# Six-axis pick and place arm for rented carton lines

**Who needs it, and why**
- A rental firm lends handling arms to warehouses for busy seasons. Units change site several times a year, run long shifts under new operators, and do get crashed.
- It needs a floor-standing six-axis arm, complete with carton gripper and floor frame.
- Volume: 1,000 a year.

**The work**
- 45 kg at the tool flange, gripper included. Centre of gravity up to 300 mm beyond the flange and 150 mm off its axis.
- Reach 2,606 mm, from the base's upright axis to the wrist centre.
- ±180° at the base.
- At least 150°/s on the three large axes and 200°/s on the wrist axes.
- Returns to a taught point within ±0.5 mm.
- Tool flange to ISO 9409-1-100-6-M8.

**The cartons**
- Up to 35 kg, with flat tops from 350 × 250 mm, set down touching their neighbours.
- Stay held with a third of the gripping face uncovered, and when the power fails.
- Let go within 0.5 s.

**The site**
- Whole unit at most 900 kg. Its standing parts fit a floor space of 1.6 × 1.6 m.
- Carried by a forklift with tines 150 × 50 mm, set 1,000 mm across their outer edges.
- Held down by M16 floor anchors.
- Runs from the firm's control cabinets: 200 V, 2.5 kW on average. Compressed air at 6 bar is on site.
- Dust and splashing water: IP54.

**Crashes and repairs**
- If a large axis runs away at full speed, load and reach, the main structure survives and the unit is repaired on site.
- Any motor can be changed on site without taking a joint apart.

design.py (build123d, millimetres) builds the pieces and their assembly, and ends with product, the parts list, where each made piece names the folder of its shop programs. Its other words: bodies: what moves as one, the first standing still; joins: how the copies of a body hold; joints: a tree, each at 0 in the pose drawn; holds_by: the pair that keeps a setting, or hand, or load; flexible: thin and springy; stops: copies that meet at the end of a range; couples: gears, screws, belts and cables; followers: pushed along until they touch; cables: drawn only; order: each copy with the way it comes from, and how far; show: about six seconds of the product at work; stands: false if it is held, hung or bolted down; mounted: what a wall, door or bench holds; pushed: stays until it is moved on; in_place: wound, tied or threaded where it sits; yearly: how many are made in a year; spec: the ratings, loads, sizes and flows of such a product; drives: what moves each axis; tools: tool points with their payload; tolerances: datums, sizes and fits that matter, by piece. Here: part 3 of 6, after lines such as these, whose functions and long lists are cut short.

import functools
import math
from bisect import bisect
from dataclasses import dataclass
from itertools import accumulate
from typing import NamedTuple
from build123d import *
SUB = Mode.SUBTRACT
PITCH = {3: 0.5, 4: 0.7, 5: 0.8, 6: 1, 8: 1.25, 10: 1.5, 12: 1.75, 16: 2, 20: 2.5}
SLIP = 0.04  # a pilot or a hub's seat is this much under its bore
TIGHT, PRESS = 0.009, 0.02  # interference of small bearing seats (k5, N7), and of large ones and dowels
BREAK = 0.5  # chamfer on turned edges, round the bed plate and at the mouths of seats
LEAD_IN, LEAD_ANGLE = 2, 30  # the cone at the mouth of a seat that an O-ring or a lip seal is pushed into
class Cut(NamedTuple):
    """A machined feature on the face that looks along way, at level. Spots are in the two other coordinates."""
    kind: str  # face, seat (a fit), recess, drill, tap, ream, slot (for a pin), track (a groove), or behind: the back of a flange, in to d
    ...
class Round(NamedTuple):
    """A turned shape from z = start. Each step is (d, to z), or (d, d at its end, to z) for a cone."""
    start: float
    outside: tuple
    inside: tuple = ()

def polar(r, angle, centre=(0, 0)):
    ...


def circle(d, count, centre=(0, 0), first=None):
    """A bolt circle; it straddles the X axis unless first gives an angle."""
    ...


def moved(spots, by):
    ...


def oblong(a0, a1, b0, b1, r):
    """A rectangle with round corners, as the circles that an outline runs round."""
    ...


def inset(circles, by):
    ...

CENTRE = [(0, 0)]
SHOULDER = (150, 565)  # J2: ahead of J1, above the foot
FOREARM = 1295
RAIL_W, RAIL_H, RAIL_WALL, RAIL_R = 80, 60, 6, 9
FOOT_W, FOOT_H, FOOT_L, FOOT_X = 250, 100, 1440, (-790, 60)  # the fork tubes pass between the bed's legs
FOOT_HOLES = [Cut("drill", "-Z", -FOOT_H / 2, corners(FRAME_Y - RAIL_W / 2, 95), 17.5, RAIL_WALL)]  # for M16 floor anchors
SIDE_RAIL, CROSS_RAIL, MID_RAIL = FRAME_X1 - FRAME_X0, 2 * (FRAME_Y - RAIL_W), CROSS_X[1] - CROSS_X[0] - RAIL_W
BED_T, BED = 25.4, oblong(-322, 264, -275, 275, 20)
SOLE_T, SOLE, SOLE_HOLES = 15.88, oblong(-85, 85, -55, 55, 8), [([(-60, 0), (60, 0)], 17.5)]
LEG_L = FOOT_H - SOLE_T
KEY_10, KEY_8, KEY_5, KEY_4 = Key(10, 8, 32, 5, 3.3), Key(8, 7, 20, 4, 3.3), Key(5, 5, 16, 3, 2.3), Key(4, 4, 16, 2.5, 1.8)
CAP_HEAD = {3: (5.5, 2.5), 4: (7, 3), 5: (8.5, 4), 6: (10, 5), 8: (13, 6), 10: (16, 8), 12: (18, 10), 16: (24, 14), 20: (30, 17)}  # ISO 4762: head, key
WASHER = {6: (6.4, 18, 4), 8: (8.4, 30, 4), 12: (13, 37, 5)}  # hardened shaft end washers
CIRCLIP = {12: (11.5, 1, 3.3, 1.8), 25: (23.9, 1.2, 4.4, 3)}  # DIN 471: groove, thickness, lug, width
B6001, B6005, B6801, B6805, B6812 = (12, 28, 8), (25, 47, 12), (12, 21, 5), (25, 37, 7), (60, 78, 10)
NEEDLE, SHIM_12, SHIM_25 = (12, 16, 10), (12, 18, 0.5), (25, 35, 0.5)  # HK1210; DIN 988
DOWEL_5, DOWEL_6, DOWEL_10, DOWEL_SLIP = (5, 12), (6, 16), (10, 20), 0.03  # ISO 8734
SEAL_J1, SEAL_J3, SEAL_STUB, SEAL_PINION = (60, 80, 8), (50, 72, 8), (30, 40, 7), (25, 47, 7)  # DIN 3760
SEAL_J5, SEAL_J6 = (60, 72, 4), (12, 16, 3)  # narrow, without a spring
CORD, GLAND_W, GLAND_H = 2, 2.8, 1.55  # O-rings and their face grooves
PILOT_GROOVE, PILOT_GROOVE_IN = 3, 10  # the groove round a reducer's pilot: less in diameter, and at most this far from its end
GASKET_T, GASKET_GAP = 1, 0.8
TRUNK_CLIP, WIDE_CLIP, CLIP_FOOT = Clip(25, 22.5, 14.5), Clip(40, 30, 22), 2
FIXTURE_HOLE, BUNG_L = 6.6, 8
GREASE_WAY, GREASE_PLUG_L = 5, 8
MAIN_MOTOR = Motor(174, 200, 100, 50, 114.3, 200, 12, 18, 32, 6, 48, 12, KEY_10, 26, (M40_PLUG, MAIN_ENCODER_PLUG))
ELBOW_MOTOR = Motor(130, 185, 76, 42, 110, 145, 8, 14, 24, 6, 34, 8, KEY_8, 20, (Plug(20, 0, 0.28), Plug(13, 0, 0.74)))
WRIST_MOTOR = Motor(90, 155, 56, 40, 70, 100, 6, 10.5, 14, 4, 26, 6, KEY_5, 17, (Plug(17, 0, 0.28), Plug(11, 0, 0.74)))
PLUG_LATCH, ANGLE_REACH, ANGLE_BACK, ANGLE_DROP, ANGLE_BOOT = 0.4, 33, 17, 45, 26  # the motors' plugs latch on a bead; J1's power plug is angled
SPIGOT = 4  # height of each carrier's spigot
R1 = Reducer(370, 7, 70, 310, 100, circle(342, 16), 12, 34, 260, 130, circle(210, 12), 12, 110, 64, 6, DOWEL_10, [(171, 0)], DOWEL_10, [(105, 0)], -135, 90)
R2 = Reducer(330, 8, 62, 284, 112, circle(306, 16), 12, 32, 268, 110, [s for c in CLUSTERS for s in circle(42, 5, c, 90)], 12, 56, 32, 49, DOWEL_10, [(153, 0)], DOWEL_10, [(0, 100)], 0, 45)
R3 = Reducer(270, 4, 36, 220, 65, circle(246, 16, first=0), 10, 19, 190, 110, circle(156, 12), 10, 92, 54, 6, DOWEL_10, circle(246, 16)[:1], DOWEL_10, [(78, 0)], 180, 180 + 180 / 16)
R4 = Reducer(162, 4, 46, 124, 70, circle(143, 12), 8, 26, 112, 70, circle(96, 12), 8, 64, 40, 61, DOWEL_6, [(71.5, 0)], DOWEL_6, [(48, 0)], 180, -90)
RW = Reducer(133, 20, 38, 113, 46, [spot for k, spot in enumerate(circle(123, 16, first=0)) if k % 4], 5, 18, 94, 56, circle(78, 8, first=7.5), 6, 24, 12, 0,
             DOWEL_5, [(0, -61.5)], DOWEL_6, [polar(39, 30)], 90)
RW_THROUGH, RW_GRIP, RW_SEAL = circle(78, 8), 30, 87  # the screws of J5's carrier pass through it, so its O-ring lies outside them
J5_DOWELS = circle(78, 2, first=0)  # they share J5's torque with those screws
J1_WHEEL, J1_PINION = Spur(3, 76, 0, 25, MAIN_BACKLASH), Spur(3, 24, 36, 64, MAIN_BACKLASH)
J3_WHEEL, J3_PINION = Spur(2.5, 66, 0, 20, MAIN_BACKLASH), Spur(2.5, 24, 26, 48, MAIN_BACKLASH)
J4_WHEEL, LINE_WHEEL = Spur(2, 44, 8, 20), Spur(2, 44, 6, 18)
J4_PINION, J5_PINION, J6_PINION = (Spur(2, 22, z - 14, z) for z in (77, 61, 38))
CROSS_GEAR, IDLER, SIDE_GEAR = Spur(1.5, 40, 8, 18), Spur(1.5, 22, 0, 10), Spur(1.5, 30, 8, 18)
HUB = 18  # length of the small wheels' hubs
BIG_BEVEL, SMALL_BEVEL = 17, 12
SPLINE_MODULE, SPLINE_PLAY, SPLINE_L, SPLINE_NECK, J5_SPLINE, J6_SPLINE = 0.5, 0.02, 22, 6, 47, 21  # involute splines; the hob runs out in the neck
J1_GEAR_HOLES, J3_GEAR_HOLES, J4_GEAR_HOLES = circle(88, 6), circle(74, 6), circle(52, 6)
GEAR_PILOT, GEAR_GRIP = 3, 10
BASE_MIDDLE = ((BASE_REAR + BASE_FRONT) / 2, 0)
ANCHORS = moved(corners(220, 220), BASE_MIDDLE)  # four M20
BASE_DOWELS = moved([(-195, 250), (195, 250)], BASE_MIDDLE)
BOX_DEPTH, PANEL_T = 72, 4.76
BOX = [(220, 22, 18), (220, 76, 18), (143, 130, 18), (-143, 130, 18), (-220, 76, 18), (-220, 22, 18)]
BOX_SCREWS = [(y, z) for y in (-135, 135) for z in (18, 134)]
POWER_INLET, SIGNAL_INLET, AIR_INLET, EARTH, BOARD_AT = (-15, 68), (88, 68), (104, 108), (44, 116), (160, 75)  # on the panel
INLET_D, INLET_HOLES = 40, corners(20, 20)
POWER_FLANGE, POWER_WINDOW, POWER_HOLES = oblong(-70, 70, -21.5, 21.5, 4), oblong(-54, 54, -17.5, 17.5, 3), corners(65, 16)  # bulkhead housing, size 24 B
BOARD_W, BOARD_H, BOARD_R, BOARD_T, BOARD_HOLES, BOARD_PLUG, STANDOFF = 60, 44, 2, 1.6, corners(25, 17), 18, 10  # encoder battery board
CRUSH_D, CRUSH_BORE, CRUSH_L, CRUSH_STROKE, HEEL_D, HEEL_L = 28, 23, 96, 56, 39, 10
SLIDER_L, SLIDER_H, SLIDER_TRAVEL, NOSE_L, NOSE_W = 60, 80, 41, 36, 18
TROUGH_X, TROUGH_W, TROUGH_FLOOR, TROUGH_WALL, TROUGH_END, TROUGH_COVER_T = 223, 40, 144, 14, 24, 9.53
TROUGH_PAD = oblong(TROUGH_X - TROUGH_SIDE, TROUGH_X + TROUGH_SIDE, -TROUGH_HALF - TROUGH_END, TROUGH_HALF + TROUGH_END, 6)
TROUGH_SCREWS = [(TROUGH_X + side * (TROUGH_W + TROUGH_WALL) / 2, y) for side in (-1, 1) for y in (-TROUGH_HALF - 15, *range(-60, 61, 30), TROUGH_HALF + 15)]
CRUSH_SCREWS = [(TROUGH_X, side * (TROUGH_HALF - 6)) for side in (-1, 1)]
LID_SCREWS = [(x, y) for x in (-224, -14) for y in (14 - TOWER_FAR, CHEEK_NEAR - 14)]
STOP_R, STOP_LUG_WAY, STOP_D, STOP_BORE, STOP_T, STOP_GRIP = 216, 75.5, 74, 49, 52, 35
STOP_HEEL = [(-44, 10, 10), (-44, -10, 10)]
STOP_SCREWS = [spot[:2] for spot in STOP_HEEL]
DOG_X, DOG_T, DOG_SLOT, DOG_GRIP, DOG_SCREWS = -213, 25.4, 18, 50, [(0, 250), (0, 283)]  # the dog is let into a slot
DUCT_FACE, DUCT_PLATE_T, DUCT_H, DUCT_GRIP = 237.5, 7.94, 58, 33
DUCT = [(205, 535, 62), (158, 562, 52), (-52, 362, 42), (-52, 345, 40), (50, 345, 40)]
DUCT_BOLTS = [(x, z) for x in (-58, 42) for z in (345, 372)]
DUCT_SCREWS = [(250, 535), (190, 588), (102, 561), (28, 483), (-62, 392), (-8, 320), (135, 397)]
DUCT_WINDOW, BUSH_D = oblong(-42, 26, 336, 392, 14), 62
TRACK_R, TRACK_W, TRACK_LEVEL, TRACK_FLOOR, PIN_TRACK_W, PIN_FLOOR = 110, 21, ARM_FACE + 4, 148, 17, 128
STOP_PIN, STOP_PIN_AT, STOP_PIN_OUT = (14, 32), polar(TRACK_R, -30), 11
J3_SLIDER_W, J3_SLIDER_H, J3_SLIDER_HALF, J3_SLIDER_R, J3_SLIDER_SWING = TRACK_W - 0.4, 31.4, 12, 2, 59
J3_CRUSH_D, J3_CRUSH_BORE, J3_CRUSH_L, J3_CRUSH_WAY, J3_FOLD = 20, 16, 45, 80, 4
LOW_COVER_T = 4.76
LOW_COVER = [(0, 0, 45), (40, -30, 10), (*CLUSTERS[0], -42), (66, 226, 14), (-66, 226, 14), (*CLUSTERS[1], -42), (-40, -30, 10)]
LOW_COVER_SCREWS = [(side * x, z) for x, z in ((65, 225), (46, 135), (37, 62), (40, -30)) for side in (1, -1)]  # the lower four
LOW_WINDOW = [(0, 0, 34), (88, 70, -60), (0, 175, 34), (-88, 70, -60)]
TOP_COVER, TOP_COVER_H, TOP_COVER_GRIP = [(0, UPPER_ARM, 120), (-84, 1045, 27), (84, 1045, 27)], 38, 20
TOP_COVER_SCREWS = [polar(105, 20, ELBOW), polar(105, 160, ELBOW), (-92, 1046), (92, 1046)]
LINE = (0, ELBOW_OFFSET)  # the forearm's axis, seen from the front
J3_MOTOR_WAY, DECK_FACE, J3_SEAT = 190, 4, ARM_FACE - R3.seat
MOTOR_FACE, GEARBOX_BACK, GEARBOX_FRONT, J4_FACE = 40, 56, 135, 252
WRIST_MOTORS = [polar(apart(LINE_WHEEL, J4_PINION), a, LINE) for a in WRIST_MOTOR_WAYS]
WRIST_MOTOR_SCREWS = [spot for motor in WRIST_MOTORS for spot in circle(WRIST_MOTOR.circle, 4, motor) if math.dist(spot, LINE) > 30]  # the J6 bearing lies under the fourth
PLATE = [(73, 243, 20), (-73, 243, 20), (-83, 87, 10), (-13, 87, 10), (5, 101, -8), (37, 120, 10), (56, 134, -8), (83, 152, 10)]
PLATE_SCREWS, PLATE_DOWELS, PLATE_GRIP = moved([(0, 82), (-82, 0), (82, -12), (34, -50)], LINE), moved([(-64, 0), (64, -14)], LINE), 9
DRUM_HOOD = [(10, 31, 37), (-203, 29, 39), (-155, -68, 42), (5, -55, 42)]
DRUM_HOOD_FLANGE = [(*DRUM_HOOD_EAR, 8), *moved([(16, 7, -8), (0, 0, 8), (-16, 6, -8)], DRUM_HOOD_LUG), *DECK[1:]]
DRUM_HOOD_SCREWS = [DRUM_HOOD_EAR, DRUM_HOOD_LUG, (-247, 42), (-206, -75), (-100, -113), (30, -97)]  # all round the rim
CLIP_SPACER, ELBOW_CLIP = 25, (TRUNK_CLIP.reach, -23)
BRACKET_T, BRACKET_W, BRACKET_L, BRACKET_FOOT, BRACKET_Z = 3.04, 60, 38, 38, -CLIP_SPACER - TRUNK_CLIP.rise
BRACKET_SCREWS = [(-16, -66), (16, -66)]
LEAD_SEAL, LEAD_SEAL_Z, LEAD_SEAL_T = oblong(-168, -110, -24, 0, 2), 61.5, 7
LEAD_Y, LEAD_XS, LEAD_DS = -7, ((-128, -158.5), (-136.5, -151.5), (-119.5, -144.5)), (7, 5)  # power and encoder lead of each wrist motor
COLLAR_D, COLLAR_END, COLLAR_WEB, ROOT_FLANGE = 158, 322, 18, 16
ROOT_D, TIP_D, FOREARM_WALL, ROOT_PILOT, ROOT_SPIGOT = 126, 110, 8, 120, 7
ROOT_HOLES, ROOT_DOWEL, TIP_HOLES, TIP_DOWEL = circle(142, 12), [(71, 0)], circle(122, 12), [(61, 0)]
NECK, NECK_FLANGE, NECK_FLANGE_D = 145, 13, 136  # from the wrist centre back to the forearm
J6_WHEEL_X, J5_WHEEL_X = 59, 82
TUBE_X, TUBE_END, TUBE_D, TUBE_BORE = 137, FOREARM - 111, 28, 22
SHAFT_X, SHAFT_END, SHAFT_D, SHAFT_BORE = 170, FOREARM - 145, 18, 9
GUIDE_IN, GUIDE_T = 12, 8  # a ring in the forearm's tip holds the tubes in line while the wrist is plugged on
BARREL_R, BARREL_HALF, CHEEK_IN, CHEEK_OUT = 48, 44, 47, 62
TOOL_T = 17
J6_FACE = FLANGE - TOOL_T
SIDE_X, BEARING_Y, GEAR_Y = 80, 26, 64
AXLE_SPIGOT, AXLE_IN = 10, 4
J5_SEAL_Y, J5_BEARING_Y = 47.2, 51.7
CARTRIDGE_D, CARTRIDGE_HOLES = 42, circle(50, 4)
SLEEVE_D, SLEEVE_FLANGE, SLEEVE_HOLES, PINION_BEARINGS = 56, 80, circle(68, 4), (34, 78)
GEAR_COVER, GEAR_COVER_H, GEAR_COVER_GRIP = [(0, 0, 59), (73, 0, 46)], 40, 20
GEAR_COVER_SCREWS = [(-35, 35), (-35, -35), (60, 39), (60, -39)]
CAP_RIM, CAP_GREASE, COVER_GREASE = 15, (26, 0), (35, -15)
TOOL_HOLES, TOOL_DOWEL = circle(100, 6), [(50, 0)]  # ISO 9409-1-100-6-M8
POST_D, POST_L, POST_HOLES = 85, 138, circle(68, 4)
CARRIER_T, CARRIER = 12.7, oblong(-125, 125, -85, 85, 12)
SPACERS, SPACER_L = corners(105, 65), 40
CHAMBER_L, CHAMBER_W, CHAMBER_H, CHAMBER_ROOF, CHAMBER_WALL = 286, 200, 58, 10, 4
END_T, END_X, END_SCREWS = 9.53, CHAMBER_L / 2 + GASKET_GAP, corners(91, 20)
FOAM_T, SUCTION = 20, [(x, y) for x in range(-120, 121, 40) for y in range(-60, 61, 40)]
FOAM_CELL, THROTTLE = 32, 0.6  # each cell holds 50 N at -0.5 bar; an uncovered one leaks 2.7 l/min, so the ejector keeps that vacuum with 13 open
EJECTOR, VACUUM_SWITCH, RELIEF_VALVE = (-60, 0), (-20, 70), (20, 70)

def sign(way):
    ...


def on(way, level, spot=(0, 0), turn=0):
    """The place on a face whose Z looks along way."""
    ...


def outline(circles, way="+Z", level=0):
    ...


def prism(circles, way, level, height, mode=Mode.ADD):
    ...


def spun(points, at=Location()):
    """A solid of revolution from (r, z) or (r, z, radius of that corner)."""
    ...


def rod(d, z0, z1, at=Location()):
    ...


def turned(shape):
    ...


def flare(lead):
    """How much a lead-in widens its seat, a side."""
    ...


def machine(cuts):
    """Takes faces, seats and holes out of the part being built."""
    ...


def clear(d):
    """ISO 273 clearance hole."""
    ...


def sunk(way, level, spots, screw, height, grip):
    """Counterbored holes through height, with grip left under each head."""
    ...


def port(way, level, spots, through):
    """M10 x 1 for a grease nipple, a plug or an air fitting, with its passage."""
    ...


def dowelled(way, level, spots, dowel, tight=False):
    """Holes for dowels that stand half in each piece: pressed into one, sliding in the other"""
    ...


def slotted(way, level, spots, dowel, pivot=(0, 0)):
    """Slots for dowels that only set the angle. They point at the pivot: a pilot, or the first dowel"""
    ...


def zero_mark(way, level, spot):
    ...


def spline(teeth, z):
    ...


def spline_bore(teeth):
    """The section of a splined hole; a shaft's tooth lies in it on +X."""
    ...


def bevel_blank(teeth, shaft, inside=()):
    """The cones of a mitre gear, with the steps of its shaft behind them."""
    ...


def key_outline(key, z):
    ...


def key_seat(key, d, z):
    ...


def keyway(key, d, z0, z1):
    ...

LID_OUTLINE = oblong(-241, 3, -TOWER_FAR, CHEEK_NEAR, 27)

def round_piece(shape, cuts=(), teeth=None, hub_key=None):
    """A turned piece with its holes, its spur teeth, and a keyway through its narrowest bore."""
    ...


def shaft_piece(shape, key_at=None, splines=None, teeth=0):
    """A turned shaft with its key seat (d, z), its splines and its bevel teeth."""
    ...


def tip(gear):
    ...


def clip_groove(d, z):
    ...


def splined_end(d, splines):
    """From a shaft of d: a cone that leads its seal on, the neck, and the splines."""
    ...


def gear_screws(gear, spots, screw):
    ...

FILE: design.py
# Centre gears: each is screwed to its reducer's hollow input
J1_GEAR, J1_GEAR_CUTS = Round(0, ((tip(J1_WHEEL), J1_WHEEL.z1),), ((R1.hub, GEAR_PILOT), (66, J1_WHEEL.z1))), gear_screws(J1_WHEEL, J1_GEAR_HOLES, 6)
J3_GEAR, J3_GEAR_CUTS = Round(0, ((tip(J3_WHEEL), J3_WHEEL.z1),), ((R3.hub, GEAR_PILOT), (56, J3_WHEEL.z1))), gear_screws(J3_WHEEL, J3_GEAR_HOLES, 6)
J4_GEAR = Round(0, ((76, J4_WHEEL.z0), (tip(J4_WHEEL), J4_WHEEL.z1)), ((R4.hub, GEAR_PILOT), (SEAL_STUB[1], GEAR_PILOT + SEAL_STUB[2]), (34, J4_WHEEL.z1 - B6805[2]), (B6805[1] - TIGHT, J4_WHEEL.z1)))
J4_GEAR_CUTS = gear_screws(J4_WHEEL, J4_GEAR_HOLES, 4)


def make_j1_centre_gear():
    return round_piece(J1_GEAR, J1_GEAR_CUTS, J1_WHEEL)


def make_j3_centre_gear():
    return round_piece(J3_GEAR, J3_GEAR_CUTS, J3_WHEEL)


def make_j4_centre_gear():
    return round_piece(J4_GEAR, J4_GEAR_CUTS, J4_WHEEL)


def pinion_shape(motor, gear, hub):
    """It bears on the motor shaft's shoulder; its end screw and washer are sunk in it"""
    return Round(motor.shoulder, ((hub, gear.z0), (tip(gear), gear.z1)), ((motor.shaft, motor.reach + 1), (WASHER[motor.end_screw][1] + 4, gear.z1)))


J1_PINION_BLANK, J3_PINION_BLANK = pinion_shape(MAIN_MOTOR, J1_PINION, 56), pinion_shape(ELBOW_MOTOR, J3_PINION, 44)
J4_PINION_BLANK, J5_PINION_BLANK, J6_PINION_BLANK = (pinion_shape(WRIST_MOTOR, gear, 32) for gear in (J4_PINION, J5_PINION, J6_PINION))


def make_j1_pinion():
    return round_piece(J1_PINION_BLANK, teeth=J1_PINION, hub_key=KEY_10)


def make_j3_pinion():
    return round_piece(J3_PINION_BLANK, teeth=J3_PINION, hub_key=KEY_8)


def make_j4_pinion():
    return round_piece(J4_PINION_BLANK, teeth=J4_PINION, hub_key=KEY_5)


def make_j5_pinion():
    return round_piece(J5_PINION_BLANK, teeth=J5_PINION, hub_key=KEY_5)


def make_j6_pinion():
    return round_piece(J6_PINION_BLANK, teeth=J6_PINION, hub_key=KEY_5)


# Keyed wheels of the drive line and of the wrist
J5_GEAR = Round(0, ((44, LINE_WHEEL.z0), (tip(LINE_WHEEL), HUB), (32, HUB + 4)), ((25, HUB + 4),))
J6_GEAR = Round(0, ((22, LINE_WHEEL.z0), (tip(LINE_WHEEL), HUB), (18, HUB + 1)), ((12, HUB + 1),))
CROSS_GEAR_BLANK, SIDE_GEAR_BLANK = (Round(0, ((22, gear.z0), (tip(gear), HUB)), ((12, HUB),)) for gear in (CROSS_GEAR, SIDE_GEAR))
IDLER_BLANK = Round(0, ((tip(IDLER), IDLER.z1),), ((NEEDLE[1] - PRESS, IDLER.z1),))
AXLE_COLLAR, AXLE_END = 10, 20.5
IDLER_AXLE = Round(-AXLE_IN, ((AXLE_SPIGOT - TIGHT, 0), (16, AXLE_COLLAR), (NEEDLE[0], AXLE_END)), ((7, AXLE_END),))


def make_j5_drive_gear():
    return round_piece(J5_GEAR, teeth=LINE_WHEEL, hub_key=KEY_4)


def make_j6_drive_gear():
    return round_piece(J6_GEAR, teeth=LINE_WHEEL, hub_key=KEY_4)


def make_cross_gear():
    return round_piece(CROSS_GEAR_BLANK, teeth=CROSS_GEAR, hub_key=KEY_4)


def make_side_gear():
    return round_piece(SIDE_GEAR_BLANK, teeth=SIDE_GEAR, hub_key=KEY_4)


def make_idler_gear():
    return round_piece(IDLER_BLANK, teeth=IDLER)


def make_idler_axle():
    return round_piece(IDLER_AXLE)


# The drive line: two nested tubes, each splined and bonded to a stub at the elbow. The wrist's bevel pinions slide in their far ends
SEAT_12, SEAT_25, STUB_LAND = 12 - SLIP / 2, 25 - SLIP / 2, SEAL_STUB[0] - SLIP
TUBE_BEARING_X, SHAFT_BEARING_X = J5_WHEEL_X + HUB + 4, J6_WHEEL_X + HUB + 1 + SHIM_12[2]
TUBE_STUB_SPLINES, SHAFT_STUB_SPLINES = spline(J5_SPLINE, TUBE_X), spline(J6_SPLINE, SHAFT_X)
J5_PINION_SPLINES, J6_PINION_SPLINES = spline(J5_SPLINE, FOREARM - TUBE_END), spline(J6_SPLINE, FOREARM - SHAFT_END)
TUBE_STUB = Round(SHAFT_BEARING_X, ((SEAT_25, J5_WHEEL_X - 1.3), (CIRCLIP[25][0], J5_WHEEL_X), (SEAT_25, TUBE_BEARING_X), (25 + TIGHT, TUBE_BEARING_X + B6805[2]), (STUB_LAND, TUBE_X - 13),
                                    *splined_end(STUB_LAND, TUBE_STUB_SPLINES)), ((B6801[1] - TIGHT, SHAFT_BEARING_X + B6801[2]), (16, TUBE_X + SPLINE_L)))
SHAFT_STUB = Round(47.5, ((SEAT_12, J6_WHEEL_X - 1.1), (CIRCLIP[12][0], J6_WHEEL_X), (SEAT_12, SHAFT_BEARING_X), (12 + TIGHT, SHAFT_BEARING_X + B6801[2]), (14.5, SHAFT_X - 9), *splined_end(14.5, SHAFT_STUB_SPLINES)))
TUBE_STUB_KEY, SHAFT_STUB_KEY = (25, J5_WHEEL_X + 11), (12, J6_WHEEL_X + HUB / 2)
TUBE_GUIDE = Round(0, ((SLEEVE_FLANGE + 0.09, GUIDE_T),), ((TUBE_D + 9, TUBE_D + 1, GUIDE_T / 2), (TUBE_D + 1, GUIDE_T)))


def make_j5_stub_shaft():
    return shaft_piece(TUBE_STUB, TUBE_STUB_KEY, TUBE_STUB_SPLINES)


def make_j6_stub_shaft():
    return shaft_piece(SHAFT_STUB, SHAFT_STUB_KEY, SHAFT_STUB_SPLINES)


def sockets(z0, z1):
    return [(z0, z0 + SPLINE_L + 3), (z1 - SPLINE_L - 3, z1)]


def socket_mouth(teeth):
    return SPLINE_MODULE * (teeth + 4)


def drive_tube(d, bore, z0, z1, teeth):
    with BuildPart() as part:
        with BuildSketch(Plane.XY.offset(z0)):
            Circle(d / 2)
            Circle(bore / 2, mode=SUB)
        extrude(amount=z1 - z0)
        mouth = socket_mouth(teeth) / 2
        add([spun([(0, 0), (mouth, 0), (0, -mouth)], at) for at in (on("-Z", z0), on("+Z", z1))], mode=SUB)
        for start, end in sockets(z0, z1):
            extrude(Pos(0, 0, start) * spline_bore(teeth), end - start, (0, 0, 1), mode=SUB)
    return part.part


def make_j5_drive_tube():
    return drive_tube(TUBE_D, TUBE_BORE, TUBE_X, TUBE_END, J5_SPLINE)


def make_j6_drive_tube():
    return drive_tube(SHAFT_D, SHAFT_BORE, SHAFT_X, SHAFT_END, J6_SPLINE)


def make_tube_guide():
    return round_piece(TUBE_GUIDE)


# Bevel gears on their shafts; z runs from the cones' apex. A shim behind each sets its mesh, 0.3 either way.
# A second one under the circlip makes the pair up to 1 mm; the J6 pinion's circlip stands clear and needs none
TOE_FLOOR, PINION_END, PINION_CLIP = 22.5, J5_PINION_SPLINES.z1, PINION_BEARINGS[1] + B6005[2] + SHIM_25[2]
PINION_SEAL, PINION_NEEDLES, J6_PINION_CLIP = PINION_CLIP + 3.5, PINION_END - SEAL_J6[2] - 1 - NEEDLE[2], PINION_END + 0.5
TOE = (42.6, 36, TOE_FLOOR)  # the small pair runs inside the large one
J5_BEVEL_PINION = bevel_blank(BIG_BEVEL, ((31, PINION_BEARINGS[0] - SHIM_25[2]), (25 + TIGHT, PINION_CLIP), clip_groove(25, PINION_CLIP), (SEAT_25, PINION_SEAL + SEAL_PINION[2] + 2), *splined_end(SEAT_25, J5_PINION_SPLINES)),
                              (TOE, (B6801[1] - TIGHT, TOE_FLOOR + 2 * B6801[2]), (14, PINION_NEEDLES), (NEEDLE[1] - PRESS, PINION_END)))
J6_BEVEL_PINION = bevel_blank(SMALL_BEVEL, ((14.3, TOE_FLOOR - SHIM_12[2]), (12 + TIGHT, TOE_FLOOR + 2 * B6801[2] + 2), (NEEDLE[0], J6_PINION_CLIP), clip_groove(12, J6_PINION_CLIP), (SEAT_12, J6_PINION_CLIP + 3.5),
                                            *splined_end(SEAT_12, J6_PINION_SPLINES)))
J5_INPUT_END, J6_INPUT_END = BARREL_HALF + RW.length, J6_FACE - SIDE_X
J5_INPUT_CLIP, J6_INPUT_CLIP, GEAR_CLIP = (z + SHIM_12[2] for z in (J5_INPUT_END, J6_INPUT_END, GEAR_Y + HUB))
SHAFT_TAIL = 3.5


def keyed_end(clip):
    return (SEAT_12, clip), clip_groove(12, clip), (SEAT_12, clip + SHAFT_TAIL)


J5_BEVEL_WHEEL = bevel_blank(BIG_BEVEL, ((20, BARREL_HALF - SHIM_12[2]), *keyed_end(J5_INPUT_CLIP)), (TOE, (0, J5_INPUT_CLIP + SHAFT_TAIL)))
J6_BEVEL_WHEEL = bevel_blank(SMALL_BEVEL, ((20, J6_INPUT_END - RW.length - SHIM_12[2]), *keyed_end(J6_INPUT_CLIP)))
CROSS_BEVEL = bevel_blank(SMALL_BEVEL, ((16, BEARING_Y - SHIM_12[2]), (12 + TIGHT, GEAR_Y), *keyed_end(GEAR_CLIP)))
J5_INPUT_KEY, J6_INPUT_KEY, CROSS_KEY = (12, J5_INPUT_END - 23), (12, J6_INPUT_END - 23), (12, GEAR_Y + HUB / 2)


def make_j5_bevel_pinion():
    return shaft_piece(J5_BEVEL_PINION, splines=J5_PINION_SPLINES, teeth=BIG_BEVEL)


def make_j6_bevel_pinion():
    return shaft_piece(J6_BEVEL_PINION, splines=J6_PINION_SPLINES, teeth=SMALL_BEVEL)


def make_j5_bevel_gear():
    return shaft_piece(J5_BEVEL_WHEEL, J5_INPUT_KEY, teeth=BIG_BEVEL)


def make_j6_bevel_gear():
    return shaft_piece(J6_BEVEL_WHEEL, J6_INPUT_KEY, teeth=SMALL_BEVEL)


def make_cross_bevel_gear():
    return shaft_piece(CROSS_BEVEL, CROSS_KEY, teeth=SMALL_BEVEL)


# Bearing cartridges of the wrist
SLEEVE_END = NECK + 6
SLEEVE = Round(PINION_BEARINGS[0], ((SLEEVE_D - SLIP, NECK), (SLEEVE_FLANGE - SLIP, SLEEVE_END)), ((B6005[1] - TIGHT, PINION_BEARINGS[0] + B6005[2]), (42, PINION_BEARINGS[1]), (B6005[1] - TIGHT, PINION_SEAL + SEAL_PINION[2] + BREAK), (49.5, SLEEVE_END)))
SLEEVE_CUTS = [Cut("drill", "+Z", SLEEVE_END, SLEEVE_HOLES, clear(4), SLEEVE_END - NECK)]
CARTRIDGE_BORE, CARTRIDGE_END = ((B6001[1] - TIGHT, BEARING_Y + B6001[2]), (24, GEAR_Y - B6001[2])), CHEEK_OUT + 4
SEAL_CONE = (SEAL_J5[0] - 3, B6812[0] + PRESS, BARREL_HALF + 4)  # it opens the J5 seal's lip
TRUNNION = Round(BEARING_Y, ((CARTRIDGE_D - SLIP, BARREL_HALF), SEAL_CONE, (B6812[0] + PRESS, J5_BEARING_Y + B6812[2]), (64, GEAR_Y)), (*CARTRIDGE_BORE, (B6001[1] - TIGHT, GEAR_Y)))
TRUNNION_CUTS = [Cut("drill", "+Z", GEAR_Y, CARTRIDGE_HOLES, clear(4), GEAR_Y - BARREL_HALF)]
CARTRIDGE = Round(BEARING_Y, ((CARTRIDGE_D - SLIP, CHEEK_OUT), (60, CARTRIDGE_END)), (*CARTRIDGE_BORE, (B6001[1] - TIGHT, CARTRIDGE_END)))
CARTRIDGE_CUTS = [Cut("drill", "+Z", CARTRIDGE_END, CARTRIDGE_HOLES, clear(4), CARTRIDGE_END - CHEEK_OUT)]


def make_pinion_sleeve():
    return round_piece(SLEEVE, SLEEVE_CUTS)


def make_trunnion():
    return round_piece(TRUNNION, TRUNNION_CUTS)


def make_side_cartridge():
    return round_piece(CARTRIDGE, CARTRIDGE_CUTS)


COLLAR_L = COLLAR_END - J4_FACE
COLLAR = Round(0, ((COLLAR_D, COLLAR_L), (ROOT_PILOT - SLIP, COLLAR_L + ROOT_SPIGOT)), ((R4.spigot, SPIGOT + 1), (44, COLLAR_WEB), (112, COLLAR_L + ROOT_SPIGOT)))
COLLAR_CUTS = [Cut("drill", "-Z", 0, R4.carrier_holes, clear(8), COLLAR_WEB), Cut("tap", "+Z", COLLAR_L, ROOT_HOLES, 8, 17),
               slotted("-Z", 0, R4.carrier_dowels, DOWEL_6), dowelled("+Z", COLLAR_L, ROOT_DOWEL, DOWEL_6, True)]
COLLAR_JIG = [zero_mark("-X", -COLLAR_D / 2, (0, 5))]
CAP_H = 24
WRIST_CAP = Round(0, ((140, CAP_RIM), (110, 92, CAP_H)), ((RW.pilot + 2 * flare(LEAD_IN), RW.pilot, LEAD_IN), (RW.pilot, 9), (90, 16), (0, CAP_H)))
WRIST_CAP_CUTS = [Cut("drill", "+Z", CAP_RIM, RW.case_holes, clear(5), CAP_RIM), *port("+Z", CAP_H, [CAP_GREASE], 9)]
TOOL_FLANGE = Round(0, ((125, TOOL_T),), ((RW.spigot, SPIGOT + 1), (0, TOOL_T - 6), (63, TOOL_T)))  # ISO 9409-1-100-6-M8
TOOL_FLANGE_CUTS = [*sunk("+Z", TOOL_T, RW.carrier_holes, 6, TOOL_T, 10), Cut("tap", "+Z", TOOL_T, TOOL_HOLES, 8, TOOL_T + 3), Cut("ream", "+Z", TOOL_T, TOOL_DOWEL, 8 - PRESS, 11),
                    slotted("-Z", 0, RW.carrier_dowels, DOWEL_6)]
TOOL_FLANGE_JIG = [zero_mark("+X", 62.5, (0, 5))]
POST_FLANGE = 10
POST = Round(-5, ((63 - SLIP, 0), (125, POST_FLANGE), (POST_D, POST_L)), ((50, POST_L),))
POST_CUTS = [Cut("drill", "-Z", 0, TOOL_HOLES, clear(8), POST_FLANGE), Cut("ream", "-Z", 0, TOOL_DOWEL, 8.03, POST_FLANGE + 1), Cut("tap", "+Z", POST_L, POST_HOLES, 8, 20)]


def make_forearm_collar():
    return round_piece(COLLAR, COLLAR_CUTS + COLLAR_JIG)


def make_wrist_cap():
    return round_piece(WRIST_CAP, WRIST_CAP_CUTS)


def make_tool_flange():
    return round_piece(TOOL_FLANGE, TOOL_FLANGE_CUTS + TOOL_FLANGE_JIG)


def make_gripper_post():
    return round_piece(POST, POST_CUTS)


# ---------------------------------------------------------------- plates, sheet and sections

def plate(circles, thickness, holes=(), windows=(), cuts=()):
    """A flat piece: its outline, its cut holes (spots, d) and windows, and what is drilled afterwards."""
    with BuildPart() as part:
        prism(circles, "+Z", 0, thickness)
        for spots, d in holes:
            with Locations(*spots):
                Hole(d / 2)
        for window in windows:
            prism(window, "+Z", 0, thickness, SUB)
        machine(cuts)
    return part.part


def tapped_through(thickness, spots, d, pitch=0):
    return Cut("tap", "+Z", thickness, spots, d, thickness + 2.5 * (pitch or PITCH[d]), pitch=pitch)


PLATE_T = GEARBOX_BACK - MOTOR_FACE
MOTOR_PLATE_CUTS = [
    Cut("seat", "-Z", 0, WRIST_MOTORS, WRIST_MOTOR.pilot, 4),
    Cut("recess", "-Z", 4, WRIST_MOTORS, 54, PLATE_T - 3.5),
    Cut("tap", "-Z", 0, WRIST_MOTOR_SCREWS, 6, 11.5),
    *sunk("-Z", 0, PLATE_SCREWS, 6, PLATE_T, PLATE_GRIP),
    Cut("ream", "-Z", 0, PLATE_DOWELS[:1], 6.03, PLATE_T + 0.5),
    slotted("+Z", PLATE_T, PLATE_DOWELS[1:], DOWEL_6, PLATE_DOWELS[0]),
    Cut("seat", "+Z", PLATE_T, [LINE], B6001[1] - TIGHT, B6001[2]),
    Cut("recess", "+Z", PLATE_T - B6001[2], [LINE], 23, 2)]
BED_FIXTURE_HOLES = moved([(-250, 195), (250, -195)], BASE_MIDDLE)  # it is screwed down by these, under the base's lugs
BED_HOLES = [tapped_through(BED_T, ANCHORS, 20), dowelled("+Z", BED_T, BASE_DOWELS, DOWEL_10, True), Cut("drill", "+Z", BED_T, BED_FIXTURE_HOLES, FIXTURE_HOLE, BED_T)]
PANEL = inset(BOX, 2)
PANEL_CUT = [(BOX_SCREWS, 7), ([SIGNAL_INLET], INLET_D)], [moved(POWER_WINDOW, POWER_INLET)]
PANEL_HOLES = [tapped_through(PANEL_T, moved(POWER_HOLES, POWER_INLET) + moved(INLET_HOLES, SIGNAL_INLET), 4), tapped_through(PANEL_T, moved(BOARD_HOLES, BOARD_AT), 3),
               tapped_through(PANEL_T, [EARTH], 6), tapped_through(PANEL_T, [AIR_INLET], 10, 1)]
DUCT_FOOT = (0, 366)
DUCT_WAY = math.degrees(math.atan2(SHOULDER[1] - DUCT_FOOT[1], SHOULDER[0] - DUCT_FOOT[0]))

DUCT_CLAMPS = [polar(clip.reach, DUCT_WAY - 90, polar(along, DUCT_WAY, DUCT_FOOT)) for clip, along in ((TRUNK_CLIP, 70), (WIDE_CLIP, 180))]
DUCT_PLATE_CUT, DUCT_PLATE_HOLES = [(DUCT_BOLTS, clear(8)), ([SHOULDER], BUSH_D)], [tapped_through(DUCT_PLATE_T, DUCT_SCREWS + DUCT_CLAMPS, 6)]
LOW_COVER_CUT = [(LOW_COVER_SCREWS, 7), (CENTRE, BUSH_D + 4)]
SLIDER = oblong(-SLIDER_L / 2, SLIDER_L / 2, 0.2 - TROUGH_W / 2, TROUGH_W / 2 - 0.2, 1)
SLIDER_NOSE, NOSE_SLOT = oblong(-NOSE_L / 2, NOSE_L / 2, -NOSE_W / 2, NOSE_W / 2, 3), SLIDER_TRAVEL + CRUSH_STROKE + NOSE_L / 2 + 4
CRUSH_TUBE = Round(0, ((CRUSH_D + 2, HEEL_D, 2), (HEEL_D, HEEL_L), (CRUSH_D, CRUSH_L)), ((CRUSH_BORE, CRUSH_L),))
TROUGH_COVER_CUT = [], [oblong(TROUGH_X - NOSE_W / 2 - 0.6, TROUGH_X + NOSE_W / 2 + 0.6, -NOSE_SLOT, NOSE_SLOT, 3)]
TROUGH_COVER_HOLES = [Cut("drill", "+Z", TROUGH_COVER_T, TROUGH_SCREWS, clear(8), TROUGH_COVER_T), tapped_through(TROUGH_COVER_T, CRUSH_SCREWS, 6)]
DOG = [(-196, 208, 4), (-196, 224, 4), (DOG_X + 6, 234, -6), (DOG_X - 4, 292, 4), (DOG_X - DOG_GRIP + 4, 292, 4), (DOG_X - DOG_GRIP + 8, 240, 8), (DOG_X - 32, 212, 8)]
DOG_HOLES = [Cut("drill", "-X", DOG_X - DOG_GRIP, [(z, DOG_T / 2) for _, z in DOG_SCREWS], clear(12), DOG_GRIP)]
STOP_RING = [(0, 0, STOP_D / 2), (-35.5, 28, -8), *STOP_HEEL, (-35.5, -28, -8)]
STOP_RING_CUTS = [Cut("recess", "+Z", STOP_T, CENTRE, STOP_BORE, STOP_T + 0.5), *sunk("+Z", STOP_T, STOP_SCREWS, 8, STOP_T, STOP_GRIP)]
CARRIER_HOLES = [Cut("drill", "+Z", CARRIER_T, POST_HOLES + SPACERS, clear(8), CARRIER_T)]
CARRIER_WINDOWS = [oblong(x, x + 40, -40, 40, 10) for x in (-100, 60)]
END_PLATE, END_PLATE_HOLES = oblong(-CHAMBER_W / 2, CHAMBER_W / 2, -CHAMBER_H / 2, CHAMBER_H / 2 + 22, 4), [Cut("drill", "+Z", END_T, END_SCREWS, clear(6), END_T)]
FOAM = oblong(-END_X - END_T, END_X + END_T, -CHAMBER_W / 2, CHAMBER_W / 2, 6)
FOAM_CELLS = [moved(oblong(-FOAM_CELL / 2, FOAM_CELL / 2, -FOAM_CELL / 2, FOAM_CELL / 2, 5), spot) for spot in SUCTION]
LEAD_SEAL_CUT = [([(x, LEAD_Y - DECK_FACE) for x in xs], d) for xs, d in zip(zip(*LEAD_XS), LEAD_DS)]
COVER_GASKET_CUT = [(GEAR_COVER_SCREWS, clear(5))], [[(0, 0, 40), (SIDE_X, 0, 31)]]


def make_motor_plate():
    return plate(PLATE, PLATE_T, cuts=MOTOR_PLATE_CUTS)


def make_bed_plate():
    with BuildPart() as part:
        prism(BED, "+Z", 0, BED_T)
        chamfer(part.faces().filter_by(Plane.XY).edges(), BREAK)
        machine(BED_HOLES)
    return part.part


def make_connector_panel():
    return plate(PANEL, PANEL_T, *PANEL_CUT, PANEL_HOLES)


def make_duct_plate():
    return plate(DUCT, DUCT_PLATE_T, DUCT_PLATE_CUT, [DUCT_WINDOW], DUCT_PLATE_HOLES)


def make_arm_low_cover():
    return plate(LOW_COVER, LOW_COVER_T, LOW_COVER_CUT)


def make_j1_stop_slider():
    with BuildPart() as part:
        prism(SLIDER, "+Z", 0, HEEL_D)
        prism(SLIDER_NOSE, "+Z", 0, SLIDER_H)
    return part.part


def make_j1_stop_cover():
    return plate(TROUGH_PAD, TROUGH_COVER_T, *TROUGH_COVER_CUT, TROUGH_COVER_HOLES)


def make_j1_stop_buffer():
    return round_piece(CRUSH_TUBE)


def make_j2_stop_buffer():
    return plate(STOP_RING, STOP_T, cuts=STOP_RING_CUTS)


def make_j3_stop_buffer():
    return ring(J3_CRUSH_BORE, J3_CRUSH_D, 0, J3_CRUSH_L)


def j3_slider_outline():
    with BuildSketch() as sketch:
        Circle(TRACK_R + J3_SLIDER_W / 2)
        Circle(TRACK_R - J3_SLIDER_W / 2, mode=SUB)
        Polygon((0, 0), polar(2 * TRACK_R, -J3_SLIDER_HALF), polar(2 * TRACK_R, J3_SLIDER_HALF), align=None, mode=Mode.INTERSECT)
        fillet(sketch.vertices(), J3_SLIDER_R)
    return sketch.face()


def make_j3_stop_slider():
    with BuildPart() as part:
        extrude(j3_slider_outline(), J3_SLIDER_H, (0, 0, 1))
    return part.part


def make_j1_stop_dog():
    return plate(DOG, DOG_T, cuts=DOG_HOLES)


def make_gripper_plate():
    return plate(CARRIER, CARRIER_T, windows=CARRIER_WINDOWS, cuts=CARRIER_HOLES)


def make_chamber_end_plate():
    return plate(END_PLATE, END_T, cuts=END_PLATE_HOLES)


def make_suction_foam():
    return plate(FOAM, FOAM_T, windows=FOAM_CELLS)


def make_gear_cover_gasket():
    return plate(GEAR_COVER, GASKET_T, *COVER_GASKET_CUT)


def rim_gasket(circles, screws, flange=None):
    """It follows a cover's rim, with an eye round each screw, in the rim or on a flange outside it"""
    with BuildPart() as part:
        with BuildSketch():
            add(outline(circles))
            add(outline(inset(circles, 7)), mode=SUB)
            with Locations(*screws):
                Circle(13)
                Circle(clear(6) / 2, mode=SUB)
            add(outline(flange or circles), mode=Mode.INTERSECT)
        extrude(amount=GASKET_T)
    return part.part


def make_box_gasket():
    return rim_gasket(inset(BOX, 1), BOX_SCREWS)


def make_turret_hood_gasket():
    return rim_gasket(LID_OUTLINE, LID_SCREWS)


def make_duct_gasket():
    return rim_gasket(DUCT, DUCT_SCREWS)


def make_top_cover_gasket():
    return rim_gasket(TOP_COVER, TOP_COVER_SCREWS)


def make_low_cover_gasket():
    return plate(LOW_COVER, GASKET_T, [(LOW_COVER_SCREWS, clear(6))], [LOW_WINDOW])


def make_elbow_hood_gasket():
    return rim_gasket(DRUM_HOOD, DRUM_HOOD_SCREWS, DRUM_HOOD_FLANGE)


def make_lead_seal():
    return plate(LEAD_SEAL, LEAD_SEAL_T, LEAD_SEAL_CUT)


def make_chamber_gasket():
    return plate(CHAMBER, GASKET_T, *CHAMBER_GASKET_CUT)


def make_battery_board():
    return plate(oblong(-BOARD_W / 2, BOARD_W / 2, -BOARD_H / 2, BOARD_H / 2, BOARD_R), BOARD_T, [(BOARD_HOLES, 3.2)])


def make_harness_bracket():
    """The shelf's top is z = 0; the foot's outer face is y = 0"""
    with BuildPart() as part:
        with BuildSketch(Plane.YZ) as section:
            Polygon((0, 0), (-BRACKET_L, 0), (-BRACKET_L, -BRACKET_T), (-BRACKET_T, -BRACKET_T), (-BRACKET_T, -BRACKET_FOOT), (0, -BRACKET_FOOT), align=None)
            fillet(section.vertices().sort_by_distance((-BRACKET_T, -BRACKET_T, 0))[0], BRACKET_T)
            fillet(section.vertices().sort_by_distance((0, 0, 0))[0], 2 * BRACKET_T)
        extrude(amount=BRACKET_W / 2, both=True)
        machine([Cut("drill", "+Y", 0, moved(BRACKET_SCREWS, (0, -BRACKET_Z)), 7, BRACKET_T), *BRACKET_HOLES])
    return part.part


BRACKET_HOLES = [Cut("drill", "+Z", 0, [ELBOW_CLIP], clear(6), BRACKET_T)]
CHAMBER = oblong(-CHAMBER_W / 2, CHAMBER_W / 2, -CHAMBER_H / 2, CHAMBER_H / 2, 4)
CHAMBER_ROOM = oblong(-83, 83, CHAMBER_WALL - CHAMBER_H / 2, CHAMBER_H / 2 - CHAMBER_ROOF, 5)
CHAMBER_FLUTES = [oblong(y - 5, y + 5, -12, 12, 4) for y in (-91.5, 91.5)]
CHAMBER_GASKET_CUT = [(END_SCREWS, clear(6))], [CHAMBER_ROOM]
CHAMBER_HOLES = [Cut("drill", "-Z", -CHAMBER_H / 2, SUCTION, THROTTLE, CHAMBER_WALL), Cut("tap", "+Z", CHAMBER_H / 2, SPACERS, 8, CHAMBER_ROOF + 3),
                 Cut("tap", "+Z", CHAMBER_H / 2, [EJECTOR], 20, CHAMBER_ROOF + 4, pitch=1.5), Cut("tap", "+Z", CHAMBER_H / 2, [VACUUM_SWITCH, RELIEF_VALVE], 10, CHAMBER_ROOF + 3, pitch=1),
                 *[Cut("tap", way, sign(way) * CHAMBER_L / 2, END_SCREWS, 6, 14) for way in ("+X", "-X")]]


def make_vacuum_chamber():
    with BuildPart() as part:
        prism(CHAMBER, "+X", -CHAMBER_L / 2, CHAMBER_L)
        for room in (CHAMBER_ROOM, *CHAMBER_FLUTES):
            prism(room, "+X", -CHAMBER_L / 2, CHAMBER_L, SUB)
        machine(CHAMBER_HOLES)
    return part.part


def box_section(w, h, length):
    """Hollow section along X."""
    with BuildPart() as part:
        with BuildSketch(Plane.YZ):
            RectangleRounded(w, h, RAIL_R)
            RectangleRounded(w - 2 * RAIL_WALL, h - 2 * RAIL_WALL, RAIL_R - RAIL_WALL, mode=SUB)
        extrude(amount=length / 2, both=True)
    return part.part


def make_side_rail():
    return box_section(RAIL_W, RAIL_H, SIDE_RAIL)


def make_cross_rail():
    return box_section(RAIL_W, RAIL_H, CROSS_RAIL)


def make_middle_rail():
    return box_section(RAIL_W, RAIL_H, MID_RAIL)


def make_bed_leg():
    return box_section(RAIL_W, RAIL_H, LEG_L)


def make_leg_sole():
    return plate(SOLE, SOLE_T, SOLE_HOLES)


def make_fork_tube():
    with BuildPart() as part:
        add(box_section(FOOT_W, FOOT_H, FOOT_L))
        machine(FOOT_HOLES)
    return part.part


# ---------------------------------------------------------------- bought units and standard parts

def ring(bore, d, z0, z1):
    with BuildPart() as part:
        add(rod(d, z0, z1))
        if bore:
            add(rod(bore, z0, z1), mode=SUB)
    return part.part


def hexagon(af, z0, z1, mode=Mode.ADD):
    extrude(Face(Wire.make_polygon([(*spot, z0) for spot in circle(af / math.cos(math.pi / 6), 6)])), z1 - z0, (0, 0, 1), mode=mode)


def o_ring_bore(pilot):
    return round(pilot) + 4


def o_ring_groove(bore):
    middle = bore + CORD
    add(ring(middle - GLAND_W, middle + GLAND_W, -GLAND_H, 0), mode=SUB)


@functools.cache
def make_o_ring(bore):
    with BuildPart() as part:
        Torus((bore + CORD) / 2, CORD / 2)
    return part.part


def cage_places(motor):
    return -0.07 * motor.body, -0.96 * motor.body


@functools.cache
def make_motor_case(motor):
    flats = motor.circle - CAP_HEAD[motor.screw][0] - 4
    with BuildPart() as part:
        with BuildSketch():
            Rectangle(motor.square, motor.square)
            Circle(0.58 * motor.circle, mode=Mode.INTERSECT)
            with Locations(*circle(motor.circle, 4)):
                Circle(clear(motor.screw) / 2, mode=SUB)
        extrude(amount=-motor.flange)
        for z0, z1, less in ((0, 0.2, 1), (0.2, 0.62, 4), (0.62, 1, 1)):  # end shield, stator pack, brake housing
            with BuildSketch(Plane.XY.offset(-z0 * motor.body)):
                Rectangle(motor.square - less, motor.square - less)
                Rectangle(flats - less, flats - less, rotation=45, mode=Mode.INTERSECT)
            extrude(amount=(z0 - z1) * motor.body)
        add(rod(motor.pilot - SLIP, 0, motor.shoulder - 1))
        o_ring_groove(o_ring_bore(motor.pilot))
        add([rod(0.84 * motor.square, -0.92 * motor.body, -0.12 * motor.body), rod(motor.shaft + 8.1, -motor.body, motor.shoulder)], mode=SUB)
        if motor == WRIST_MOTOR:
            add([rod(34.1, z - 3.05, z + 3.05) for z in cage_places(motor)], mode=SUB)
    return part.part


def make_motor_stator(motor):
    return ring(0.56 * motor.square + 1, 0.84 * motor.square, -0.7 * motor.body, -0.12 * motor.body)


def make_motor_brake(motor):
    return ring(motor.shaft + 8.4, 0.84 * motor.square, -0.92 * motor.body, -0.74 * motor.body)


def make_motor_ball_cage():
    return ring(WRIST_MOTOR.shaft + 8.1, 34, -3, 3)


def key_place(motor):
    return motor.shaft, (motor.shoulder + motor.reach) / 2


@functools.cache
def make_motor_rotor(motor):
    journal = motor.shaft + 8
    with BuildPart() as part:
        turned(Round(-motor.body - 8, ((journal, -0.68 * motor.body), (0.56 * motor.square, -0.14 * motor.body), (journal + 8, -0.12 * motor.body - 0.05), (journal, motor.shoulder), (motor.shaft - SLIP / 2, motor.reach))))
        key_seat(motor.key, *key_place(motor))
        add(rod(motor.end_screw, motor.reach - 2.5 * motor.end_screw, motor.reach), mode=SUB)
    return part.part


def plugs(motor):
    """The mouths of the power and the encoder socket; each looks along its Z."""
    return [Rot(0, 0, plug.way) * on("+X", motor.cap_d / 2 + 0.8 * motor.socket, (0, -motor.body - plug.share * motor.cap)) for plug in motor.plugs]


def plug_size(motor, k):
    """Diameter of the power (0) or encoder (1) plug, and its length beyond the socket's mouth."""
    d = motor.plugs[k].d
    return d, round(20 + 1.2 * d)


def motor_socket(motor, k, play=0):
    barrel = 0.75 * plug_size(motor, k)[0] + 2 * play
    return rod(barrel, -1.3 * motor.socket, 0) + rod(barrel + 2 * PLUG_LATCH, -0.3 * motor.socket - play, -0.15 * motor.socket + play)


def angled(motor, k):
    return (motor, k) == (MAIN_MOTOR, 0)


def plug_tail(motor, k):
    """Where the lead leaves a plug."""
    return on("+Y", ANGLE_DROP, (0, ANGLE_REACH)) if angled(motor, k) else Pos(0, 0, plug_size(motor, k)[1])


@functools.cache
def make_motor_encoder(motor):
    with BuildPart() as part:
        add(spun([(0, 0), (motor.cap_d / 2, 0), (motor.cap_d / 2 - 2, -motor.cap, 6), (0, -motor.cap)], Pos(0, 0, -motor.body)))
        add(rod(motor.shaft + 8.1, -motor.body - 8.05, -motor.body), mode=SUB)
        add([at * motor_socket(motor, k) for k, at in enumerate(plugs(motor))])
    return part.part


@functools.cache
def make_motor_plug(motor, k):
    d, length = plug_size(motor, k)
    head, boot, boot_d = (ANGLE_REACH + ANGLE_BACK, ANGLE_DROP, ANGLE_BOOT) if angled(motor, k) else (0.7 * length, length / 2, 0.75 * d)
    with BuildPart() as part:
        add(spun([(0, -motor.socket / 2), (d / 2, -motor.socket / 2), (d / 2, head, (0.3 if angled(motor, k) else 0.1) * d), (0, head)]))
        add(rod(boot_d, -boot, 0, plug_tail(motor, k)))
        add(motor_socket(motor, k, 0.05), mode=SUB)
    return part.part


def main_bearing(reducer, play=0):
    """The pair of angular bearings between carrier and case, as one ring."""
    return rod(reducer.carrier + 8 + 2 * play, -0.8 * reducer.length - play, -0.25 * reducer.length + play)


def round_pilot(reducer):
    return Pos(0, 0, min(PILOT_GROOVE_IN, (reducer.length - reducer.seat) / 2) - reducer.length)


def outlet_level(reducer):
    return -reducer.front - 8


def grease_outlet(reducer):
    return Rot(0, 0, reducer.outlet) * on("+X", reducer.rim / 2 - BREAK, (0, outlet_level(reducer)))


def grease_ways(reducer):
    """From the gear room through the three crank bores, which pass the discs, and out to a gallery behind the main bearings"""
    z, r = outlet_level(reducer), (reducer.hub + reducer.carrier) / 4
    way = rod(GREASE_WAY + 3, -reducer.length, z + 3, Pos(r, 0)) + rod(GREASE_WAY, r, reducer.carrier / 2, on("+X", 0, (0, z)))
    return [ring(reducer.carrier - 6, reducer.carrier + 1, z - 3, z + 3), *(Rot(0, 0, angle) * way for angle in (90, 210, 330))]


@functools.cache
def make_reducer_case(reducer):
    thick = reducer.seat - reducer.front
    nose = ((reducer.pilot - SLIP, -3),) if reducer == RW else ()
    with BuildPart() as part:
        turned(Round(-reducer.length, ((reducer.pilot - SLIP, -reducer.seat), (reducer.rim, -reducer.front), *nose)))
        add([rod(reducer.carrier + 0.2, -reducer.length, 0), main_bearing(reducer, 0.04)], mode=SUB)
        add(ring(reducer.pilot - PILOT_GROOVE, reducer.pilot, -GLAND_W / 2, GLAND_W / 2).moved(round_pilot(reducer)), mode=SUB)
        machine(sunk("+Z", -reducer.front, reducer.case_holes, reducer.case_screw, thick, reducer.grip)[thick == reducer.grip:])
        machine([dowelled("-Z", -reducer.seat, reducer.case_dowels, reducer.case_dowel, True), zero_mark("+X", reducer.rim / 2, (0, -reducer.front - 5))._replace(frame=Rot(0, 0, reducer.zero))])
        if reducer == RW:  # at J5 it is mounted by its front
            machine([dowelled("+Z", -reducer.front, reducer.case_dowels, reducer.case_dowel, True)])
        else:
            add([rod(d, -depth, 1, grease_outlet(reducer)) for d, depth in ((10, GREASE_PLUG_L + 1), (GREASE_WAY, (reducer.rim - reducer.carrier) / 2))], mode=SUB)
        if reducer == R3:
            machine([Cut("ream", "+Z", -reducer.front, [STOP_PIN_AT], STOP_PIN[0] - PRESS, STOP_PIN[1] - STOP_PIN_OUT)])
    return part.part


def input_end(reducer):
    return 0 if reducer == RW else -12


def input_bearing(reducer, play=0):
    return rod(reducer.hub + 8 + 2 * play, -0.8 * reducer.length - play, -0.55 * reducer.length + play)


@functools.cache
def make_reducer_carrier(reducer, through=False):
    with BuildPart() as part:
        turned(Round(1 - reducer.length, ((reducer.carrier, 0), (reducer.spigot - SLIP, SPIGOT))))
        add(main_bearing(reducer))
        add([rod(reducer.hub + 0.1, -reducer.length, input_end(reducer) + 1), input_bearing(reducer, 0.04)], mode=SUB)
        if reducer != R2:
            add(rod(max(reducer.bore, 30), input_end(reducer), SPIGOT), mode=SUB)
        if reducer != RW:
            add(grease_ways(reducer), mode=SUB)
        o_ring_groove(RW_SEAL if through else o_ring_bore(reducer.spigot))
        machine(sunk("-Z", -RW.length, RW_THROUGH, 6, RW.length, RW_GRIP) if through else [Cut("drill", "+Z", 0, reducer.carrier_holes, reducer.carrier_screw, 2 * reducer.carrier_screw)])
        machine([dowelled("+Z", 0, J5_DOWELS if through else reducer.carrier_dowels, reducer.carrier_dowel, True)])
    return part.part


@functools.cache
def make_reducer_input(reducer):
    back = -reducer.length - reducer.tail
    with BuildPart() as part:
        add(ring(reducer.bore, reducer.hub - SLIP, back, input_end(reducer)))
        add(input_bearing(reducer) - rod(reducer.bore, back, 0))
        if reducer in INPUT_HOLES:
            machine([Cut("drill", "-Z", back, *INPUT_HOLES[reducer], 13)])
        else:
            keyway(KEY_10 if reducer == R2 else KEY_4, reducer.bore, back, 0)
    return part.part


INPUT_HOLES = {R1: (J1_GEAR_HOLES, 6), R3: (J3_GEAR_HOLES, 6), R4: (J4_GEAR_HOLES, 4)}


@functools.cache
def make_screw(d, length):
    head, key = CAP_HEAD[d]
    with BuildPart() as part:
        add(spun([(0, -length), (d / 2, -length), (d / 2, 0), (head / 2, 0), (head / 2, 0.9 * d), (head / 2 - 0.1 * d, d), (0, d)]))
        hexagon(key, 0.45 * d, d, SUB)
    return part.part


def make_set_screw(d, length):
    with BuildPart() as part:
        add(rod(d, -length, 0))
        hexagon(d / 2, -0.4 * d, 0, SUB)
    return part.part


def make_lock_nut():
    with BuildPart() as part:
        hexagon(10, 0, 5.2)
        add(rod(9, 0, 7))
        add(rod(6, 0, 7), mode=SUB)
    return part.part


def make_dowel(dowel):
    return ring(0, dowel[0], 0, dowel[1])


def make_shim(shim):
    return ring(shim[0] + SLIP, shim[1], 0, shim[2])


def make_needle_bearing():
    return ring(NEEDLE[0] + 0.03, NEEDLE[1], 0, NEEDLE[2])


def make_washer(screw):
    bore, d, thickness = WASHER[screw]
    return ring(bore, d, 0, thickness)


@functools.cache
def make_key(key):
    with BuildPart() as part:
        prism(key_outline(key, 0), "+X", 0, key.h)
    return part.part


@functools.cache
def make_circlip(d):
    groove, thickness, lug, width = CIRCLIP[d]
    with BuildPart() as part:
        with BuildSketch():
            with Locations((0.2 * width, 0)):
                Circle(groove / 2 + 0.8 * width)
            with Locations(*[polar((groove + lug) / 2, 180 + side * math.degrees(2 * lug / (groove + lug))) for side in (-1, 1)]):
                Circle(0.55 * lug)
                Circle(0.85, mode=SUB)
            Circle(groove / 2, mode=SUB)
            Rectangle(d, lug, align=(Align.MAX, Align.CENTER), mode=SUB)
        extrude(amount=thickness)
    return part.part


@functools.cache
def make_inner_ring(bearing):
    bore, d, width = bearing
    with BuildPart() as part:
        add(ring(bore, bore + 0.32 * (d - bore), 0, width))
        add(ring(bore + 0.22 * (d - bore), d, 0.3 * width, 0.7 * width), mode=SUB)  # raceway
    return part.part


@functools.cache
def make_outer_ring(bearing):
    """With its balls and seals."""
    bore, d, width = bearing
    with BuildPart() as part:
        add([ring(bore + 0.7 * (d - bore), d, 0, width), ring(bore + 0.32 * (d - bore) + 0.06, d - 1, 0.3, width - 0.3)])
        add(ring(bore + 0.22 * (d - bore) + 0.06, d - 1, 0.3 * width + 0.03, 0.7 * width - 0.03))
    return part.part
